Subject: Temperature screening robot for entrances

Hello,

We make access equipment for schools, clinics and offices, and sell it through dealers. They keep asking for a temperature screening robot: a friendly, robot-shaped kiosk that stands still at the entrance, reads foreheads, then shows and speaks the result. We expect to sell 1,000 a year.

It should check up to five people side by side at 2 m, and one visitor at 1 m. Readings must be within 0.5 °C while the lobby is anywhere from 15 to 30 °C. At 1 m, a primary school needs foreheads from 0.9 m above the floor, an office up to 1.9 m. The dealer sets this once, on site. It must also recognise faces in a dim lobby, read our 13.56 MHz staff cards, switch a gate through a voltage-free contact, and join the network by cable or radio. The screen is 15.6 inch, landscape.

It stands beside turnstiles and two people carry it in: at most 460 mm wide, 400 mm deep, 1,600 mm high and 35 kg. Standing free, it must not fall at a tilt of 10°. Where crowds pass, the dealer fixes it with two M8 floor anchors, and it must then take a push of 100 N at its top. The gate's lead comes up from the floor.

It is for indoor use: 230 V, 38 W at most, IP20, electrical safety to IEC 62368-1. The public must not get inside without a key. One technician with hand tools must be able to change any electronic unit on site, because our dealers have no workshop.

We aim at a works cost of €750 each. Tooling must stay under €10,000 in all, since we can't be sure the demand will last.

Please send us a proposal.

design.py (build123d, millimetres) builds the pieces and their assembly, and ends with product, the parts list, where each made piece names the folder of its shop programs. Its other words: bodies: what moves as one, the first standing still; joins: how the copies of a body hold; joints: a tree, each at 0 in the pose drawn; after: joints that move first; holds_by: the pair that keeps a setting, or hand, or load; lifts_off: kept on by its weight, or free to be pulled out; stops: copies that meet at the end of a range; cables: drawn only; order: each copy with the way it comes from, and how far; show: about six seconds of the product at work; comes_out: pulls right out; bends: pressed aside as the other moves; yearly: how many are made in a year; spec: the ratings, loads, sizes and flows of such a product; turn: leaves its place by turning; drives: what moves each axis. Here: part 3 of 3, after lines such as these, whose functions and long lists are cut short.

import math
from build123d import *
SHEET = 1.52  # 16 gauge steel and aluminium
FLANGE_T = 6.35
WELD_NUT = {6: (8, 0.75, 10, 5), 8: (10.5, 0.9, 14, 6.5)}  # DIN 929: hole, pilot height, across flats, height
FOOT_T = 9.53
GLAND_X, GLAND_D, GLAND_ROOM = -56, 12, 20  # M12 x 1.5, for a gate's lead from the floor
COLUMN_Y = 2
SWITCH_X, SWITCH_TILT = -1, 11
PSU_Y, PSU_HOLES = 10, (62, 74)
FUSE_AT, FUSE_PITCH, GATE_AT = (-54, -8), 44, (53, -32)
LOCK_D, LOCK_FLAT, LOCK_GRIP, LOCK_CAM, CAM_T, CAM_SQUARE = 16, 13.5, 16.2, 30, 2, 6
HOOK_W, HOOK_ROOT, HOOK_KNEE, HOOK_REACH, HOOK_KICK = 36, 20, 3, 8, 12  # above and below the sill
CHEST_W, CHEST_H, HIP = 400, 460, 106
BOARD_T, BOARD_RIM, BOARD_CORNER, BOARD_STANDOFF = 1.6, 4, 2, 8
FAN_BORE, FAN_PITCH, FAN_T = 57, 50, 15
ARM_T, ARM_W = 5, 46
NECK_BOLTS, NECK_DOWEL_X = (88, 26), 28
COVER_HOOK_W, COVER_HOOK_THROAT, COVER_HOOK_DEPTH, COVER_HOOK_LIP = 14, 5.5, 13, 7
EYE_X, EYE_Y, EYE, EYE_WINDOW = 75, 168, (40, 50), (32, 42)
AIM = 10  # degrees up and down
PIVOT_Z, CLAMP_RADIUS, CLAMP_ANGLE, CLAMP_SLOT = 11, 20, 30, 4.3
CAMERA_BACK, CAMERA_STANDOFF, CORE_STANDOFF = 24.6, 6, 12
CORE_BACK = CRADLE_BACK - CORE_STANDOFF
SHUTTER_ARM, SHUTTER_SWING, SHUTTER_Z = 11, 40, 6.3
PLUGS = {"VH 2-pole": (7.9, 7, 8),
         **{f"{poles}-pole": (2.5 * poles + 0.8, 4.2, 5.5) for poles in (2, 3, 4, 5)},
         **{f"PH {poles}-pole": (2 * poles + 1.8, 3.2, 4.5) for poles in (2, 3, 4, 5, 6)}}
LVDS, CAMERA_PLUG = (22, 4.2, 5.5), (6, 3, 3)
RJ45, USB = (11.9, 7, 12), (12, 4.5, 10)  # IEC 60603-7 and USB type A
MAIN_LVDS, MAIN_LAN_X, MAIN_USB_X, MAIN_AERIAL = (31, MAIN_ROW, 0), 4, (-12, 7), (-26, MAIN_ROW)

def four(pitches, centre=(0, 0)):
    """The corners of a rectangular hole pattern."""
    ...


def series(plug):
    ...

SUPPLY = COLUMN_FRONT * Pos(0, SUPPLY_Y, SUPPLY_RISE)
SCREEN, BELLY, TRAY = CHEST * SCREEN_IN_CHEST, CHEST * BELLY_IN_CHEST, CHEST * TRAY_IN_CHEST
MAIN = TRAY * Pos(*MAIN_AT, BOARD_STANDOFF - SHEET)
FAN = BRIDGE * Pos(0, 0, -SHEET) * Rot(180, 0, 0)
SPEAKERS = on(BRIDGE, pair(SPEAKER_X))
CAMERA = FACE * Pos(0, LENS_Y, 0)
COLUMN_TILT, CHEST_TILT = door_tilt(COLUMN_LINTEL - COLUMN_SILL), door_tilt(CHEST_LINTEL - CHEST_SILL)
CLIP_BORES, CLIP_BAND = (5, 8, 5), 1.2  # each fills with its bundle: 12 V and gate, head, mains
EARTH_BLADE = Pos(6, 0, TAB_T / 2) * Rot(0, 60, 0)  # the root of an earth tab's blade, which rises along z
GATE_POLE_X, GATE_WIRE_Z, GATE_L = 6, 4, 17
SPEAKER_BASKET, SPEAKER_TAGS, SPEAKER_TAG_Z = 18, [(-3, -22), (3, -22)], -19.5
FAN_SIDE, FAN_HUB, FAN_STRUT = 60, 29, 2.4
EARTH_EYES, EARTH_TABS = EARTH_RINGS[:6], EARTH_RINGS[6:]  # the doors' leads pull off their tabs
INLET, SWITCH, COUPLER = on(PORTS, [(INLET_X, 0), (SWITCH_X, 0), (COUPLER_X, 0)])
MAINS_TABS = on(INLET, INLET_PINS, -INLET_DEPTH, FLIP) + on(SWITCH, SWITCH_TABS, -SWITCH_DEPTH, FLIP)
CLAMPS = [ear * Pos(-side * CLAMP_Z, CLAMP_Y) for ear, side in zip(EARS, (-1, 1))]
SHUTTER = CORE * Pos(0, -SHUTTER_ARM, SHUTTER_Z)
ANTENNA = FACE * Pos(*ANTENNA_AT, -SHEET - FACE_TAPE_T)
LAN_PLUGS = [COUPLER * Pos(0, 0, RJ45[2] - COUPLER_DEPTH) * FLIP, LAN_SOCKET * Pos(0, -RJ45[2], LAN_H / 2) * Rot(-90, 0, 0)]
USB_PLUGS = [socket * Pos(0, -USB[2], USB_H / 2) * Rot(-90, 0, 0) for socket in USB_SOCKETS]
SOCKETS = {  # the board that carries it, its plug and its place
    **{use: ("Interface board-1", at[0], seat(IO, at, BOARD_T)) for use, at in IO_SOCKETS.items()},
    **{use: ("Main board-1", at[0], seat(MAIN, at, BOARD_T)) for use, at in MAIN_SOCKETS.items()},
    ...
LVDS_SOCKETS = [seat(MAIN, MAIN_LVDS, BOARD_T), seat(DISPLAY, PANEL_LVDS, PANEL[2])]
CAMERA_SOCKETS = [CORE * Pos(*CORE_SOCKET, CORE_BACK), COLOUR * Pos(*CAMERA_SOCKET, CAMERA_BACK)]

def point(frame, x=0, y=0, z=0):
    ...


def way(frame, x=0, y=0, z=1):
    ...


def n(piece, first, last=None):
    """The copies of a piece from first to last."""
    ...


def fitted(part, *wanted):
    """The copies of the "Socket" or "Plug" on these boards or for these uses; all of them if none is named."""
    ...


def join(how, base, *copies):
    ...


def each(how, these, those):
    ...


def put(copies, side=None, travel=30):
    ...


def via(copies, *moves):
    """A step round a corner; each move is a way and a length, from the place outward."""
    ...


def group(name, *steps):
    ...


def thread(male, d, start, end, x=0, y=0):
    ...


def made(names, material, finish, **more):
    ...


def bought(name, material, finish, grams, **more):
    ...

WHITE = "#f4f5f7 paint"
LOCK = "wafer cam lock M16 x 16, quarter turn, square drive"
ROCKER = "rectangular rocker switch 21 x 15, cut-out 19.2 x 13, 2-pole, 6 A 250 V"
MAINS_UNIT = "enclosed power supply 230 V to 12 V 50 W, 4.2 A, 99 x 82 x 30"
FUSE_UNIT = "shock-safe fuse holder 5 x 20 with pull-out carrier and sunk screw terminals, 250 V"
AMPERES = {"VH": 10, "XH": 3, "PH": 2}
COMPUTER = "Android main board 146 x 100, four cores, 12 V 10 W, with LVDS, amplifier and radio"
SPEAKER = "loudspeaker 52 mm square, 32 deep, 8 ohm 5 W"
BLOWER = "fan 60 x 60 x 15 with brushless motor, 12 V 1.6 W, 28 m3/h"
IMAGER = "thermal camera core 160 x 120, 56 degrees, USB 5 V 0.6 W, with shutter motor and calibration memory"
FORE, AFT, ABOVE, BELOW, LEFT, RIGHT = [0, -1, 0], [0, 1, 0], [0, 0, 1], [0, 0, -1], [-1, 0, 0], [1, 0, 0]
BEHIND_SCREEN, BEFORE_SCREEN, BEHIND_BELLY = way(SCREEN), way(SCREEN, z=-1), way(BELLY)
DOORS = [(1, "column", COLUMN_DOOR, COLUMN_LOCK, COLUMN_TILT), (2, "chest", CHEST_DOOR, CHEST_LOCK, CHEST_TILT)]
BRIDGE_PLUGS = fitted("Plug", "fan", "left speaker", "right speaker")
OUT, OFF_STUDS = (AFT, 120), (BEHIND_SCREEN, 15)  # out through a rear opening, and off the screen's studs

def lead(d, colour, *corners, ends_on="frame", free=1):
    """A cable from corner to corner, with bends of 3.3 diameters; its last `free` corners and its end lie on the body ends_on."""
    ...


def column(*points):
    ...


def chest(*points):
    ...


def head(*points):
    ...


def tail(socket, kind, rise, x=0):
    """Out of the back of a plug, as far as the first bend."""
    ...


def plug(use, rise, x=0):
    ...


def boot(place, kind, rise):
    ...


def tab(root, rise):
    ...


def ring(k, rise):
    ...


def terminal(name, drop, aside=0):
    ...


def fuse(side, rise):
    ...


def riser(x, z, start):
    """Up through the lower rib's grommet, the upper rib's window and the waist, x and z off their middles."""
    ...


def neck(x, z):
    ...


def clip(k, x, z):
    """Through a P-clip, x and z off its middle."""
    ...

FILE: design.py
# Rails and leads
# 230 V, 0.35 A: inlet - 2-pole rocker - fuse T 2 A - supply, 0.75 mm2; the rocker is the only stop, as nothing outside moves.
#   No finger reaches a live part: the tabs have insulated receptacles, the fuse holder is shock-safe and the supply's screws are covered.
# Earth: inlet - its own stud on the column; further studs earth the supply, the port plate and both doors, whose leads pull off a tab.
#   Foot, chest, neck and head are bonded by their screws, on masked seats; above the column there is only 12 V.
# 12 V, at most 2.4 A of the supply's 4.2 A, though everything at full would take 2.8 A: two cores of 0.75 mm2 to the interface board, and from its 4 A fuse on to:
#   the main board (2 A, with the backlight and the 5 V) and, through a MOSFET each, the fan motor (0.13 A),
#   the white lamps (0.45 A) and the infrared lamps (0.15 A) of both eyes, which light only for a reading in dim light, with the backlight dimmed by half,
#   and the gate relay's coil (0.02 A), whose dry contact goes down to the gate terminal, where the installer ends the gate's lead.
# 5 V, 0.5 A, from the main board: the thermal core with its shutter motor and the colour camera by USB, and the card reader.
# 3.3 V, 5 mA, from the interface board's regulator: port expander and air sensor, both on the main board's I2C bus.
# The main board drives the panel by LVDS, and both loudspeakers from its amplifier; the antenna has a coaxial lead through the neck.
CORE_D, FEED_D, SIGNAL_D, THIN_D = 2.4, 2.1, 3, 1.4
EARTH_COLOUR = "#9fbf2a"
cables = [
    lead(CORE_D, "brown", *tab(MAINS_TABS[0], 9), *tab(MAINS_TABS[3], 14.5)[::-1]),
    lead(CORE_D, "blue", *tab(MAINS_TABS[2], 18), *tab(MAINS_TABS[4], 23.5)[::-1]),
    lead(CORE_D, "brown", *tab(MAINS_TABS[5], 24), *clip(2, -1.25, 0), *column((-74, 135, -50), (-74, 236, -52)), *fuse(1, 21)[::-1]),
    lead(CORE_D, "brown", *fuse(-1, 28), *terminal("live", 23)[::-1]),
    lead(CORE_D, "blue", *tab(MAINS_TABS[6], 28), *clip(2, 1.25, 0), *terminal("neutral", 24)[::-1]),
    lead(CORE_D, EARTH_COLOUR, *tab(MAINS_TABS[1], 10), *column((-46, 44, -52)), *ring(0, 25)[::-1]),
    lead(CORE_D, EARTH_COLOUR, *ring(1, 12), *column((-16, 132, -64)), *terminal("earth", 26)[::-1]),
    lead(CORE_D, EARTH_COLOUR, *ring(4, 26), *column((34, 16, -60)), *ring(2, 15)[::-1]),
    lead(CORE_D, EARTH_COLOUR, *ring(3, 14), *column((35, 118, -30), (30, 76, -20), (8, 76, -16)), *tab(EARTH_TABS[0] * EARTH_BLADE, 12)[::-1], ends_on="column door", free=1),
    lead(CORE_D, EARTH_COLOUR, *ring(5, 14), *chest((-90, 36, -30), (-24, 36, -16)), *tab(EARTH_TABS[1] * EARTH_BLADE, 12)[::-1], ends_on="chest door", free=1),
    *[lead(FEED_D, colour, *terminal(name, drop), *column((53 + 3 * side, 174 - drop, -42)), *riser(1.5 * side - 2, 4, 215), *clip(0, 1.1 * side, 0.7),
           *chest((2 * side - 90, 280, -52), (2 * side - 88, 292, -22)), *plug("feed", 16, 2 * side)[::-1])
      for colour, name, drop, side in (("black", "minus", 28, 1), ("red", "plus", 22, -1))],
    *[lead(THIN_D, "yellow", *[point(SUPPLY, GATE_AT[0] + side * GATE_POLE_X, GATE_AT[1] + y, GATE_WIRE_Z) for y in (GATE_L / 2 - 4, 40)], *riser(side - 4, -3, 270), *clip(0, side * 0.75, -1.3),
           *chest((2 * side - 114, 284, -52), (2.5 * side - 114, 296, -28)), *plug("gate", 12, 2.5 * side)[::-1]) for side in (-1, 1)],
    lead(5, "blue", *boot(LAN_PLUGS[0], RJ45, 19), *column((19, 65, -58), (64, 110, -50)), *riser(4, -2, 190), *boot(LAN_PLUGS[1], RJ45, 28)[::-1]),
    lead(3.6, "black", *plug("io 12 V", 23), *plug("main 12 V", 23)[::-1]),
    lead(SIGNAL_D, "grey", *plug("io bus", 12), *plug("main bus", 12)[::-1]),
    lead(4.5, "black", *tail(LVDS_SOCKETS[0], LVDS, 19), *tail(LVDS_SOCKETS[1], LVDS, 34)[::-1]),
    lead(SIGNAL_D, "white", *plug("main backlight", 15), *plug("backlight", 38)[::-1]),
    lead(SIGNAL_D, "grey", *plug("reader", 14), *chest((-32, 100, -32), (-32, 150, -30)), *plug("main reader", 14)[::-1]),
    *[lead(THIN_D, colour, *[point(speaker, x, y - out, SPEAKER_TAG_Z) for out in (1, 14 + side * x / 3)], *plug(use, 14 - side * x / 3, x / 3)[::-1])
      for speaker, use, side in zip(SPEAKERS, ("left speaker", "right speaker"), (-1, 1)) for colour, (x, y) in zip(("red", "black"), SPEAKER_TAGS)],
    *[lead(1.2, colour, *[point(FAN, x - 18, -FAN_SIDE / 2 - out, FAN_T - 3) for out in (0, 30 + x)], *plug("fan", 18 - x, x)[::-1]) for colour, x in (("red", -1.25), ("black", 1.25))],
    lead(1.2, "grey", *[point(ANTENNA, 8, 0, z) for z in (1, 36)], *neck(-6.5, -3)[::-1], *chest((-26, 400, -40), (-26, 320, -32)), *[point(MAIN, *MAIN_AERIAL, BOARD_T + z) for z in (18, 2.5)]),
    *[lead(SIGNAL_D, "black", *boot(usb, USB, 12), *neck(2 * side, -4), *clip(1, side * 1.55, -1.55), *tail(socket, CAMERA_PLUG, 40 - depth)[::-1], ends_on="cradle", free=0)
      for usb, socket, depth, side in zip(USB_PLUGS, CAMERA_SOCKETS, (CORE_BACK, CAMERA_BACK), (-1, 1))],
    *[lead(SIGNAL_D, "white", *plug(f"io {name} eye", rise), *neck(2 * side - 1, 1), *clip(1, side * 1.55, 1.55), *head((side * EYE_X, EYE_Y - 10, 36)), *plug(f"{name} eye", 14)[::-1])
      for name, side, rise in (("left", -1, 20), ("right", 1, 12))],
    lead(SIGNAL_D, "grey", *plug("io sensor", 11), *chest((-14, 410, -32)), *neck(5, 4), *head((30, 48, 44)), *plug("sensor", 24)[::-1]),
]

product = {
    "name": "Thermal imaging screening robot",
    "yearly": 1000,
    "pieces": {
        **made("Foot", "mild steel S235", WHITE, threads=[thread(False, GLAND_D, 0, FOOT_T, GLAND_X, COLUMN_Y)]),
        **made("Anchor spacer, Bottom plate, Top plate, Neck tube", "mild steel S235", WHITE),
        **made("Neck flange", "mild steel S235", WHITE, threads=[thread(False, 5, 0, FLANGE_T, *p) for p in four(NECK_BOLTS)]),
        **made("Column shell, Column back, Intake screen, Lower rib, Upper rib, Port plate", "steel DC01", WHITE),
        **made("Column door, Chest door, Door hook, Door stop, Lock keeper", "steel DC01", WHITE),
        **made("Right chest side, Left chest side, Chest front, Chest back, Waist doubler, Neck doubler, Screen ledge", "steel DC01", WHITE),
        **made("Head side, Head front, Head back, Head ledge, Head cover, Cover hook", "steel DC01", WHITE),
        **made("Supply plate, Panel clamp, Board tray, Speaker bridge, Left camera bracket, Right camera bracket", "galvanised steel DX51D", "zinc steel"),
        **made("Camera cradle", "aluminium 5052-H32", "aluminium"),
        **made("Pivot bush", "brass C360", "brass"),
        **made("Face panel, Stripe, Arm", "acrylic", "#0b0d0e plastic"),
        **made("Eye, Reader carrier", "acrylic", "white plastic"),
        **made("Pupil", "acrylic", "#35383b plastic"),
        **made("Card window", "acrylic", "#dfe2ec plastic"),
        **made("Badge", "acrylic", "#4aa8d0 plastic"),
        **made("Screen tape, Panel gasket, Face tape, Lens gasket, Grille baffle, Sensor pocket", "foam", "black foam"),
        **made("Interface board, Sensor board", "FR4", "green plastic"),
        **made("Eye board", "FR4", "white plastic"),

        "Foot screw": {"bought": "ISO10642 M8x25"},
        "Waist screw": {"bought": "ISO4762 M6x16"},
        "Neck screw": {"bought": "ISO4762 M5x12"},
        "Arm screw": {"bought": "ISO7380 M4x10", "finish": "blackened steel"},  # 0.4 N m at most, on acrylic
        "Fan screw": {"bought": "ISO7380 M4x25"},
        "Screw M4": {"bought": "ISO7380 M4x8"},
        "Cam screw": {"bought": "ISO7380 M4x8"},  # with threadlocker, as are the pivots' screws
        "Screw M3": {"bought": "ISO7380 M3x6"},
        "Cover screw": {"bought": "ISO7380 M3x6", "finish": WHITE},
        "Supply screw": {"bought": "ISO7380 M3x4"},  # 0.3 N m at most, in the supply's thin base
        "Camera screw": {"bought": "ISO7380 M2.5x5"},
        "Supply washer": bought("large or penny washer ISO7093 M3, 9 x 0.8, zinc steel", "mild steel", "zinc steel", 0.35),
        "Plate washer": bought("large or penny washer ISO7093 M4, 12 x 1, zinc steel", "mild steel", "zinc steel", 0.77),
        "Earth washer": {"bought": "ISO7089 M4"},
        "Cam washer": {"bought": "ISO7089 M4"},
        "Dowel": {"bought": "ISO2338 4x12"},
        "Clinch nut M3": {"bought": "CLINCH M3"},
        "Clinch nut M4": {"bought": "CLINCH M4"},
        "Clinch stud": {"bought": "STUD M4x12"},
        "Tray standoff": {"bought": "STANDOFF M3x8"},
        "Head standoff": {"bought": "STANDOFF M3x12"},
        "Sensor standoff": {"bought": "STANDOFF M3x6"},
        "Camera standoff": {"bought": "STANDOFF M2.5x6"},
        "Core standoff": {"bought": "STANDOFF M2.5x12"},
        **{f"Weld nut M{d}": bought(f"hexagon weld nut M{d}, DIN 929", "mild steel S235", "steel", grams, threads=[thread(False, d, -WELD_NUT[d][1], WELD_NUT[d][3])]) for d, grams in ((6, 2.5), (8, 6))},
        **{name: bought("weld stud M4 x 10, ISO 13918 PT, steel 4.8, copper plated", "mild steel S235", "copper plated steel", 0.9, threads=[thread(True, 4, 2, 10)]) for name in ("Weld stud", "Earth stud")},
        **{name: bought("serrated flange nut M4, class 8, zinc plated", "steel, class 8", "zinc steel", 1.5, threads=[thread(False, 4, 0, 4.6)]) for name in ("Flange nut", "Earth nut")},
        "Carrier nut": bought("flange nut M4, smooth, class 8, zinc plated", "steel, class 8", "zinc steel", 1.5, threads=[thread(False, 4, 0, 4.6)]),  # 0.4 N m at most, on acrylic
        "Clamp screw": bought("knurled thumb screw M4 x 8, with collar, head 16 x 9.5", "stainless steel 303", "stainless steel", 8.4, threads=[thread(True, 4, 0, -8)]),
        "Foot pad": {"bought": "FOOT 40x8", "finish": "black rubber"},
        "Grommet": bought("rubber grommet for a 25 mm hole, 25 x 19, 1.5 mm panel", "rubber", "black rubber", 3),
        "Cable gland": {"bought": "GLAND M12"},
        **{f"{name} clip": bought(f"nylon P-clip {bore} mm, 10 wide, M4, black", "pa6", "black plastic", 0.7, flexible=True) for name, bore in zip(("Supply", "Head", "Mains"), CLIP_BORES)},
        "Earth terminal": bought("crimp ring terminal M4, 0.5-1.5 mm2", "copper, tinned", "tin", 0.6),
        "Earth tab": bought("push-on tab 6.3 x 0.8, angled, with M4 eye", "brass, tinned", "tin", 0.8),
        "Earth receptacle": bought("fully insulated crimp receptacle 6.3 x 0.8, 0.5-1.5 mm2", "brass in a nylon sleeve", "red plastic", 1),
        "Mains receptacle": bought("fully insulated crimp receptacle 4.8 x 0.8, 0.5-1.5 mm2", "brass in a nylon sleeve", "red plastic", 0.8),
        "Lock barrel": bought(LOCK, "zinc die-cast", "blackened steel", 11.6, threads=[thread(True, 16, 0, -16)]),
        "Lock plug": bought(LOCK, "zinc die-cast", "blackened steel", 9.5, threads=[thread(False, 4, 0.2 - LOCK_GRIP - CAM_T, 6.5 - LOCK_GRIP)]),
        "Lock nut": bought("panel nut M16 x 1, 19 across flats, 2.5 thick", "zinc steel", "zinc steel", 2.2, threads=[thread(False, 16, -SHEET, -SHEET - 2.5)]),
        "Lock cam": bought("straight lock cam 30 x 13 x 2, square hole 6", "zinc steel", "zinc steel", 6.5),

        "Mains inlet": bought("IEC appliance inlet C6, 2.5 A 250 V, snap-in, 1.5 mm panel", "pa6", "black plastic", 8),
        "Switch housing": bought(ROCKER, "pa66", "black plastic", 3.8),
        "Switch rocker": bought(ROCKER, "pa66", "black plastic", 0.9),
        "Network coupler": bought("RJ45 network coupler, snap-in, 1.5 mm panel", "abs", "black plastic", 8),
        "Power supply": bought(MAINS_UNIT, "aluminium", "aluminium", 230, threads=[thread(False, 3, 0, 2, *p) for p in four(PSU_HOLES)]),
        "Terminal cover": bought(MAINS_UNIT, "pc", "clear", 1.5),
        "Fuse holder": bought(FUSE_UNIT, "pa6", "black plastic", 9),
        "Fuse carrier": bought(FUSE_UNIT, "pa6", "black plastic", 1.6),
        "Fuse": bought("fuse 5 x 20, T 2 A 250 V", "glass", "tin", 1),
        "Gate terminal": bought("terminal strip, 2 poles, 2.5 mm2, for the gate contact", "pa6", "white plastic", 4.5),
        "Cover glass": bought("toughened cover glass 370 x 216 x 2, edges ground", "glass", "clear", 400),
        "Display panel": bought("LCD display panel 15.6 inch 1920 x 1080, LVDS, with LED backlight 12 V 9 W", "glass and steel", "#22357a plastic", 900),
        "Main board": bought(COMPUTER, "FR4", "green plastic", 85),
        "Heat sink": bought(COMPUTER, "aluminium", "black anodised aluminium", 25),
        "Network socket": bought(COMPUTER, "tinned steel", "tin", 5),
        "USB socket": bought(COMPUTER, "tinned steel", "tin", 2),
        "Antenna socket": bought(COMPUTER, "brass", "brass", 0.1),
        "Antenna": bought("adhesive antenna 2.4 GHz, 24 x 7, with coaxial lead", "FR4", "black plastic", 1),
        "Card reader": bought("card reader module 13.56 MHz, 76 x 46, 5 V 0.4 W", "FR4", "#1c4fa0 plastic", 14),
        "Loudspeaker": bought(SPEAKER, "zinc steel", "zinc steel", 104),
        "Loudspeaker cone": bought(SPEAKER, "paper", "black paper", 1.4, flexible=True),
        "Fan frame": bought(BLOWER, "pbt, glass-filled", "black plastic", 24.4),
        "Fan rotor": bought(BLOWER, "pbt, glass-filled", "dark grey plastic", 16.8),
        "Colour camera": bought("colour camera module 2 MP, 38 x 38, M12 lens with an 850 nm pass band, USB 5 V 1 W", "FR4 and plastic", "#55595e plastic", 16),
        "Thermal core": bought(IMAGER, "aluminium and FR4", "aluminium", 9),
        "Shutter blade": bought(IMAGER, "aluminium", "black anodised aluminium", 0.1),
        **{f"{part} {kind}": bought(f"{series(kind)} {what}, {kind.split()[-1]}, {AMPERES[series(kind)]} A, keyed", "pa66", "white plastic", round(PLUGS[kind][0] * PLUGS[kind][1] / 110, 1))
           for kind in PLUGS for part, what in (("Socket", "board socket"), ("Plug", "crimp plug"))},
        "LVDS socket": bought("LVDS board socket, 30 poles", "pa66", "white plastic", 0.8),
        "LVDS plug": bought("LVDS crimp plug, 30 poles, keyed", "pa66", "black plastic", 0.8),
        "Camera socket": bought("board socket 1.25 mm, 4 poles", "pa66", "white plastic", 0.1),
        "Camera plug": bought("crimp plug 1.25 mm, 4 poles, keyed", "pa66", "white plastic", 0.1),
        "Network plug": bought("RJ45 plug with boot", "pc", "blue plastic", 3),
        "USB plug": bought("USB A plug, moulded", "pvc", "black plastic", 4),
    },
    "bodies": {
        "frame": [],
        "cradle": ["Camera cradle-1", "Colour camera-1", "Thermal core-1", *n("Pivot bush", 1, 2), *n("Screw M4", 5, 6), *n("Clinch nut M4", 9, 12), *n("Camera standoff", 1, 4),
                   *n("Core standoff", 1, 2), *n("Camera screw", 1, 6), *n("Camera socket", 1, 2), *n("Camera plug", 1, 2)],
        "left clamp": ["Clamp screw-1"],
        "right clamp": ["Clamp screw-2"],
        "shutter": ["Shutter blade-1"],
        "fan": ["Fan rotor-1"],
        "rocker": ["Switch rocker-1"],
        "column door": ["Column door-1", *n("Door hook", 1, 2), "Lock barrel-1", "Lock nut-1", "Earth stud-7", "Earth washer-7", "Earth tab-1", "Earth nut-7", "Earth receptacle-1"],
        "chest door": ["Chest door-1", *n("Door hook", 3, 4), "Grille baffle-1", "Lock barrel-2", "Lock nut-2", "Earth stud-8", "Earth washer-8", "Earth tab-2", "Earth nut-8", "Earth receptacle-2"],
        "column cam": ["Lock plug-1", "Lock cam-1", "Cam washer-1", "Cam screw-1"],
        "chest cam": ["Lock plug-2", "Lock cam-2", "Cam washer-2", "Cam screw-2"],
    },
    "joins": [
        # TIG seams on the shells, ground flush outside; spot welds on laps, jigged from the openings' edges; stud and projection welds on fasteners
        *join("weld", "Foot-1", n("Anchor spacer", 1, 2)),
        *join("weld", "Column shell-1", "Column back-1", "Bottom plate-1", "Top plate-1", "Lower rib-1", "Upper rib-1", n("Weld stud", 1, 4), "Weld stud-7", n("Earth stud", 1, 4)),
        *join("weld", "Bottom plate-1", n("Weld nut M8", 1, 4), "Intake screen-1"),
        *join("weld", "Top plate-1", n("Weld nut M6", 1, 4)),
        *join("weld", "Column back-1", n("Door stop", 1, 4), "Lock keeper-1", "Bottom plate-1", "Top plate-1"),
        *join("weld", "Port plate-1", "Earth stud-5", n("Weld stud", 8, 9)),
        *join("weld", "Column door-1", n("Door hook", 1, 2), "Earth stud-7"),
        *join("weld", "Chest door-1", n("Door hook", 3, 4), "Earth stud-8"),
        *join("weld", "Right chest side-1", "Left chest side-1", "Chest front-1", "Chest back-1", "Waist doubler-1", "Neck doubler-1"),
        *join("weld", "Left chest side-1", "Chest front-1", "Chest back-1", "Waist doubler-1", "Neck doubler-1"),
        *join("weld", "Chest front-1", "Screen ledge-1", n("Weld stud", 5, 6), "Earth stud-6"),
        *join("weld", "Chest back-1", n("Door stop", 5, 8), "Lock keeper-2"),
        *join("weld", "Neck tube-1", n("Neck flange", 1, 2)),
        *join("weld", "Head side-1", "Head side-2", "Head front-1", "Head back-1", "Neck doubler-2"),
        *join("weld", "Head side-2", "Head front-1", "Head back-1", "Neck doubler-2"),
        *join("weld", "Head back-1", "Head ledge-1"),
        *join("weld", "Head cover-1", n("Cover hook", 1, 2)),
        # Self-clinching parts and dowels
        *join("press", "Head ledge-1", n("Clinch nut M3", 1, 6)),
        *join("press", "Supply plate-1", n("Clinch nut M3", 7, 9)),

        *join("press", "Speaker bridge-1", n("Clinch nut M3", 10, 17)),
        *join("press", "Right chest side-1", n("Clinch nut M4", 1, 2)),
        *join("press", "Left chest side-1", n("Clinch nut M4", 3, 4)),
        *join("press", "Board tray-1", n("Clinch nut M4", 5, 8), n("Tray standoff", 1, 8), "Clinch stud-13"),
        *join("press", "Camera cradle-1", n("Clinch nut M4", 9, 12), n("Camera standoff", 1, 4), n("Core standoff", 1, 2)),
        *join("press", "Screen ledge-1", n("Clinch stud", 1, 12)),
        *join("press", "Head front-1", n("Clinch stud", 14, 18), n("Head standoff", 1, 4)),
        *join("press", "Head side-1", n("Sensor standoff", 1, 2)),
        *join("press", "Top plate-1", n("Dowel", 1, 2)),
        *join("press", "Neck flange-1", n("Dowel", 3, 4)),
        *join("press", "Neck flange-2", n("Dowel", 5, 6)),
        # Adhesive backs, foam tape and acrylic cement
        *join("glue", "Foot-1", n("Foot pad", 1, 6)),
        *join("glue", "Screen tape-1", "Screen ledge-1", "Cover glass-1"),
        *join("glue", "Face tape-1", "Head front-1", "Face panel-1", n("Eye", 1, 2)),
        *join("glue", "Main board-1", "Heat sink-1"),
        *each("glue", ["Badge-1", "Antenna-1", "Grille baffle-1", "Sensor pocket-1"], ["Chest front-1", "Face panel-1", "Chest door-1", "Head side-1"]),
        *join("glue", "Reader carrier-1", "Card window-1", "Card reader-1"),
        *each("glue", ["Stripe-1", "Panel gasket-1", "Lens gasket-1", *n("Pupil", 1, 2)], ["Column shell-1", "Screen ledge-1", "Head front-1", *n("Eye", 1, 2)]),
        *join("snap", "Port plate-1", "Mains inlet-1", "Switch housing-1", "Network coupler-1"),
        *join("snap", "Fuse holder-1", "Fuse-1"),
        *each("solder", fitted("Socket"), [board for board, _, _ in SOCKETS.values()]),
        *join("solder", "Main board-1", "LVDS socket-1", "Network socket-1", n("USB socket", 1, 2), "Antenna socket-1"),
        *each("solder", ["LVDS socket-2", *n("Camera socket", 1, 2)], ["Display panel-1", "Thermal core-1", "Colour camera-1"]),
        *each("press", fitted("Plug"), fitted("Socket")),
        *each("press", n("Mains receptacle", 1, 7) + n("Earth receptacle", 1, 2), 3 * ["Mains inlet-1"] + 4 * ["Switch housing-1"] + n("Earth tab", 1, 2)),
        *each("press", n("LVDS plug", 1, 2) + n("Camera plug", 1, 2), n("LVDS socket", 1, 2) + n("Camera socket", 1, 2)),
        *each("press", n("USB plug", 1, 2), n("USB socket", 1, 2)),
        *each("snap", n("Network plug", 1, 2), ["Network coupler-1", "Network socket-1"]),
    ],
    "joints": [
        {"name": "aim", "type": "hinge", "on": "frame", "moves": "cradle", "at": point(CAMERA, z=PIVOT_Z), "axis": RIGHT, "range": [-AIM, AIM],
         "after": {"left clamp": 180, "right clamp": 180}, "holds_by": ["Clamp screw-1", "Left camera bracket-1"]},
        *[{"name": name, "type": "screw", "on": "cradle", "moves": name, "at": point(place), "axis": way(place), "pitch": 0.7, "range": [0, 9 * 360], "comes_out": True}
          for name, place in zip(("left clamp", "right clamp"), CLAMPS)],
        {"name": "shutter", "type": "hinge", "on": "cradle", "moves": "shutter", "at": point(SHUTTER), "axis": FORE, "range": [0, SHUTTER_SWING]},
        {"name": "fan", "type": "hinge", "on": "frame", "moves": "fan", "at": point(FAN), "axis": AFT},
        {"name": "power", "type": "hinge", "on": "frame", "moves": "rocker", "at": point(SWITCH, z=0.75), "axis": RIGHT, "range": [0, 2 * SWITCH_TILT], "holds_by": ["Switch rocker-1", "Switch housing-1"]},
        # A door has no hinge pin: it rocks on its two feet on the sill, kept by its hooks, and lifts off
        *[{"name": f"{name} door", "type": "hinge", "on": "frame", "moves": f"{name} door", "at": point(sill), "axis": LEFT, "range": [0, tilt], "after": {f"{name} lock": 90}, "lifts_off": True}
          for _, name, sill, _, tilt in DOORS],
        *[{"name": f"{name} lock", "type": "hinge", "on": f"{name} door", "moves": f"{name} cam", "at": point(lock), "axis": AFT, "range": [0, 90], "holds_by": [f"Lock plug-{k}", f"Lock barrel-{k}"]}
          for k, name, _, lock, _ in DOORS],
    ],
    "stops": [{"joint": "aim", "at": end, "between": ["Clamp screw-1", "Left camera bracket-1"]} for end in (-AIM, AIM)]
    + [{"joint": f"{name} door", "at": tilt, "between": [f"{name.title()} door-1", f"{name.title()} back-1"]} for _, name, _, _, tilt in DOORS],
    "bends": [["Lens gasket-1", "Colour camera-1"], ["Lens gasket-1", "Thermal core-1"]],
    "drives": [
        {"joint": "shutter", "by": ["Thermal core-1", "Shutter blade-1"], "rated": 0.0003, "peak": 0.0006, "speed": 800},
        {"joint": "fan", "by": ["Fan frame-1", "Fan rotor-1"], "rated": 0.002, "peak": 0.004, "speed": 4200 * 6},
    ],
    "cables": cables,
    "order": [
        # The weldments and the doors
        group("bottom plate", put("Bottom plate-1"), put(n("Weld nut M8", 1, 4) + ["Intake screen-1"], ABOVE)),
        group("top plate", put("Top plate-1"), put(n("Weld nut M6", 1, 4), BELOW)),
        group("column back", put("Column back-1"), put(n("Door stop", 1, 4) + ["Lock keeper-1"], FORE)),
        group("column", put("Column shell-1"), put(n("Weld stud", 1, 4) + ["Weld stud-7"] + n("Earth stud", 1, 4), AFT, 90), put(["Lower rib-1", "Upper rib-1"], AFT, 90),
              put("@bottom plate", AFT, 90), put("@top plate", AFT, 90), put("@column back", AFT, 40), put(n("Dowel", 1, 2), ABOVE)),
        group("ledge", put("Screen ledge-1"), put(n("Clinch stud", 1, 12), BEFORE_SCREEN)),
        group("chest front", put("Chest front-1"), put("@ledge", BEHIND_SCREEN), put(n("Weld stud", 5, 6) + ["Earth stud-6"], BEHIND_BELLY)),
        group("chest back", put("Chest back-1"), put(n("Door stop", 5, 8) + ["Lock keeper-2"], FORE)),
        group("right side", put("Right chest side-1"), put(n("Clinch nut M4", 1, 2), RIGHT)),
        group("left side", put("Left chest side-1"), put(n("Clinch nut M4", 3, 4), LEFT)),
        group("chest", put("@right side"), put("@left side", RIGHT), put("Waist doubler-1", ABOVE), put("Neck doubler-1", BELOW),
              put("@chest front", FORE, 60), put("@chest back", AFT, 40)),
        group("neck", put("Neck tube-1"), put("Neck flange-1", BELOW), put("Neck flange-2", ABOVE), put(n("Dowel", 3, 4), BELOW), put(n("Dowel", 5, 6), ABOVE)),
        group("head front", put("Head front-1"), put(n("Clinch stud", 14, 18) + n("Head standoff", 1, 4), FORE)),
        group("head back", put("Head ledge-1"), put(n("Clinch nut M3", 1, 6), FORE), put("Head back-1", AFT)),
        group("head cover", put("Head cover-1"), put(n("Cover hook", 1, 2), FORE)),
        group("head", put("Head side-1"), put(n("Sensor standoff", 1, 2), BELOW), put("Head side-2", RIGHT), put("Neck doubler-2", ABOVE), put("@head front", FORE), put("@head back", AFT)),
        # A door's earth receptacle is pushed on only as the door is offered up
        *[group(f"{name} door", put(f"{name.title()} door-1"), put(n("Door hook", 2 * k - 1, 2 * k) + [f"Earth stud-{k + 6}"], FORE), put([f"Lock barrel-{k}", f"Lock plug-{k}"], AFT),
                *[put(f"{part}-{k}", FORE) for part in ("Lock nut", "Lock cam", "Cam washer", "Cam screw")], *[put(part, FORE) for part in (f"Earth washer-{k + 6}", f"Earth tab-{k}", f"Earth nut-{k + 6}", *foam)],
                put(f"Earth receptacle-{k}", way(EARTH_TABS[k - 1] * EARTH_BLADE)))
          for k, name, foam in ((1, "column", []), (2, "chest", ["Grille baffle-1"]))],
        # Units built on the bench
        group("foot", put("Foot-1"), put(n("Anchor spacer", 1, 2), BELOW), put("Cable gland-1", ABOVE)),
        group("ports", put("Port plate-1"), put(n("Weld stud", 8, 9), FORE), *[put(f"Earth {part}-5", FORE) for part in ("stud", "washer", "terminal", "nut")],
              put("Mains inlet-1", AFT, 40), put(["Switch housing-1", "Switch rocker-1"], AFT), put("Network coupler-1", AFT, 40), put(n("Mains receptacle", 1, 7) + ["Network plug-1"], FORE)),
        group("fuse", put("Fuse carrier-1"), put("Fuse-1", ABOVE)),
        group("supply", put("Supply plate-1"), put(n("Clinch nut M3", 7, 9), FORE), put(["Power supply-1", "Terminal cover-1", "Fuse holder-1", "Gate terminal-1"], AFT),
              put(n("Supply washer", 1, 4), FORE), put(n("Supply screw", 1, 4), FORE), put(n("Screw M3", 1, 3), AFT), put("@fuse", AFT)),
        group("main board", put(["Main board-1", "Heat sink-1", "Network socket-1", *n("USB socket", 1, 2), "Antenna socket-1"]), put(fitted("Socket", "Main board-1") + ["LVDS socket-1"], AFT)),
        group("interface board", put("Interface board-1"), put(fitted("Socket", "Interface board-1"), AFT)),
        group("tray", put("Board tray-1"), put(n("Clinch nut M4", 5, 8) + n("Tray standoff", 1, 8) + ["Clinch stud-13"], FORE),
              put("@main board", AFT), put("@interface board", AFT), put(n("Screw M3", 12, 19), AFT), put("Supply clip-1", AFT), put("Flange nut-21", AFT)),
        group("bridge", put("Speaker bridge-1"), put(n("Clinch nut M3", 10, 17), FORE), *[put([f"Loudspeaker-{k}", f"Loudspeaker cone-{k}"], AFT, 40) for k in (1, 2)], put(n("Screw M3", 4, 11), AFT),
              put(["Fan frame-1", "Fan rotor-1"], FORE), put(n("Fan screw", 1, 4), AFT), put(n("Flange nut", 13, 16), FORE)),
        group("display", put("Display panel-1"), put(fitted("Socket", "backlight") + ["LVDS socket-2"], BEHIND_SCREEN)),
        group("reader board", put("Card reader-1"), put(fitted("Socket", "reader"), BEHIND_BELLY)),
        group("reader", put("Reader carrier-1"), put("Card window-1", way(BELLY, z=-1)), put("@reader board", BEHIND_BELLY)),
        # The cameras get their leads on the bench; the USB ends go down through the neck
        group("thermal core", put(["Thermal core-1", "Shutter blade-1"]), put("Camera socket-1", AFT), put("Camera plug-1", AFT)),
        group("colour camera", put("Colour camera-1"), put("Camera socket-2", AFT), put("Camera plug-2", AFT)),
        group("cradle", put("Camera cradle-1"), put(["Clinch nut M4-9", "Clinch nut M4-11"], LEFT, 10), put(["Clinch nut M4-10", "Clinch nut M4-12"], RIGHT, 10),
              put(n("Camera standoff", 1, 4) + n("Core standoff", 1, 2), AFT), put("@colour camera", FORE), put(n("Camera screw", 1, 4), FORE),
              put("@thermal core", FORE), put(n("Camera screw", 5, 6), FORE)),
        group("camera unit", put("@cradle"), put("Left camera bracket-1", RIGHT), put("Right camera bracket-1", LEFT), put("Pivot bush-1", RIGHT), put("Pivot bush-2", LEFT),
              put(["Screw M4-5", "Clamp screw-1"], RIGHT), put(["Screw M4-6", "Clamp screw-2"], LEFT)),
        *[group(f"eye board {k}", put(f"Eye board-{k}"), put(fitted("Socket", f"Eye board-{k}"), AFT)) for k in (1, 2)],
        group("sensor board", put("Sensor board-1"), put(fitted("Socket", "sensor"), ABOVE)),
        *[group(f"eye {k}", put(f"Eye-{k}"), put(f"Pupil-{k}", FORE)) for k in (1, 2)],
        # Foot and column
        put("@column"), put("@foot", BELOW), put(n("Foot screw", 1, 4), BELOW), put(n("Foot pad", 1, 6), BELOW),
        via("Grommet-1", (ABOVE, 40), OUT), put("@supply", *OUT), put(n("Plate washer", 1, 4), *OUT), put(n("Flange nut", 1, 4), *OUT), put("@ports", AFT, 60), via(n("Plate washer", 5, 6), (FORE, 12), (ABOVE, 60), OUT), via(n("Flange nut", 24, 25), (FORE, 12), (ABOVE, 60), OUT),
        *[via(n(f"Earth {part}", 1, 4), (AFT, 20), (ABOVE, 15), OUT) for part in ("washer", "terminal", "nut")], put("Mains clip-1", *OUT), put("Flange nut-23", *OUT), put("Stripe-1", FORE),
        # Chest, neck and head on each other
        put("@chest", ABOVE), via(n("Waist screw", 1, 4), (ABOVE, 40), OUT), via("Grommet-2", (ABOVE, 40), OUT),
        put("Grommet-3", ABOVE), put("@neck", ABOVE), via(n("Neck screw", 1, 4), (BELOW, 75), OUT),
        put("@head", ABOVE), via(n("Neck screw", 5, 8), (ABOVE, 50), OUT), via("Grommet-4", (ABOVE, 50), OUT),
        # Into the chest
        put("Screen tape-1", BEFORE_SCREEN), put("Cover glass-1", BEFORE_SCREEN), put("Badge-1", BEFORE_SCREEN),
        put("Panel gasket-1", BEHIND_SCREEN, 120), put("@display", BEHIND_SCREEN, 120),
        via(n("Panel clamp", 1, 4), OFF_STUDS, (BELOW, 20), OUT), via(n("Flange nut", 5, 8), OFF_STUDS, (BELOW, 20), OUT),
        via("@reader", (BEHIND_BELLY, 20), (ABOVE, 25), OUT), put(n("Carrier nut", 1, 2), BEHIND_BELLY, 120),
        *[put(f"Earth {part}-6", BEHIND_BELLY, 120) for part in ("washer", "terminal", "nut")],
        via("@tray", OFF_STUDS, (BELOW, 25), OUT), put(n("Flange nut", 9, 12), BEHIND_SCREEN, 120),
        put(fitted("Plug", "backlight") + ["LVDS plug-2"], BEHIND_SCREEN, 120), put(fitted("Plug", "reader"), BEHIND_BELLY, 120),
        put([copy for copy in fitted("Plug", "Interface board-1", "Main board-1") if copy not in BRIDGE_PLUGS] + ["LVDS plug-1"], *OUT),
        via("Network plug-2", (BELOW, 20), OUT), put("@bridge", *OUT), put(n("Screw M4", 1, 4), *OUT), put(BRIDGE_PLUGS, *OUT),
        put("Arm-1", LEFT), put("Arm-2", RIGHT), put(n("Arm screw", 1, 2), LEFT), put(n("Arm screw", 3, 4), RIGHT),
        # Into the head
        via("Sensor pocket-1", (ABOVE, 50), OUT), via("@sensor board", (ABOVE, 70), OUT), via(n("Screw M3", 24, 25), (ABOVE, 50), OUT), via(fitted("Plug", "sensor"), (ABOVE, 50), OUT),
        put("Lens gasket-1", *OUT), via("@camera unit", (AFT, 15), (BELOW, 30), OUT), put(n("Flange nut", 17, 20), *OUT), via(n("USB plug", 1, 2), (ABOVE, 15), OUT),
        *[via(f"@eye board {k}", (AFT, 35), (inward, 20), OUT) for k, inward in ((1, LEFT), (2, RIGHT))], put(n("Screw M3", 20, 23), *OUT),
        put(fitted("Plug", "left eye", "right eye"), *OUT), put("Head clip-1", *OUT), put("Flange nut-22", *OUT),
        put("Face tape-1", FORE), put("Face panel-1", FORE), put("@eye 1", FORE), put("@eye 2", FORE), put("Antenna-1", *OUT),
        # Covers
        via("@head cover", (AFT, 3), (ABOVE, COVER_HOOK_LIP + 2), (AFT, 30)), put(n("Cover screw", 1, 6), AFT),
        # A door's stays pass under the lintel, the door is raised and set against the sill's stops, its hooks drop behind the sill, and it swings shut.
        # It goes in with its cam turned aside, and is locked only then
        *[{**via(f"@{name} door", (ABOVE, HOOK_REACH + 2), (AFT, 12), (BELOW, 24), OUT), "turn": {"at": point(sill), "axis": LEFT, "angle": 2}} for _, name, sill, _, _ in DOORS],
    ],
    "show": [
        {"move": {"power": 2 * SWITCH_TILT}, "seconds": 0.3},
        {"light": True, "seconds": 0.3},
        {"move": {"left clamp": 180, "right clamp": 180, "chest lock": 90, "column lock": 90}, "seconds": 0.4},
        {"move": {"aim": AIM, "chest door": CHEST_TILT, "column door": COLUMN_TILT}, "seconds": 0.8},
        {"move": {"aim": -AIM, "fan": 720}, "seconds": 0.9},
        {"move": {"aim": 0, "chest door": 0, "column door": 0}, "seconds": 0.8},
        {"move": {"left clamp": 0, "right clamp": 0, "chest lock": 0, "column lock": 0}, "seconds": 0.4},
        {"move": {"shutter": SHUTTER_SWING, "fan": 1440}, "seconds": 0.6, "steady": True},
        {"move": {"shutter": 0, "fan": 2160}, "seconds": 0.6, "steady": True},
        {"move": {"fan": 3240}, "seconds": 0.9, "steady": True},
    ],
    "spec": {
        "grams": 29500,
        "size": [CHEST_W + 2 * ARM_T, None, 1440],
        "volts": 230,
        "watts": 38,
        "ip": 20,
    },
}
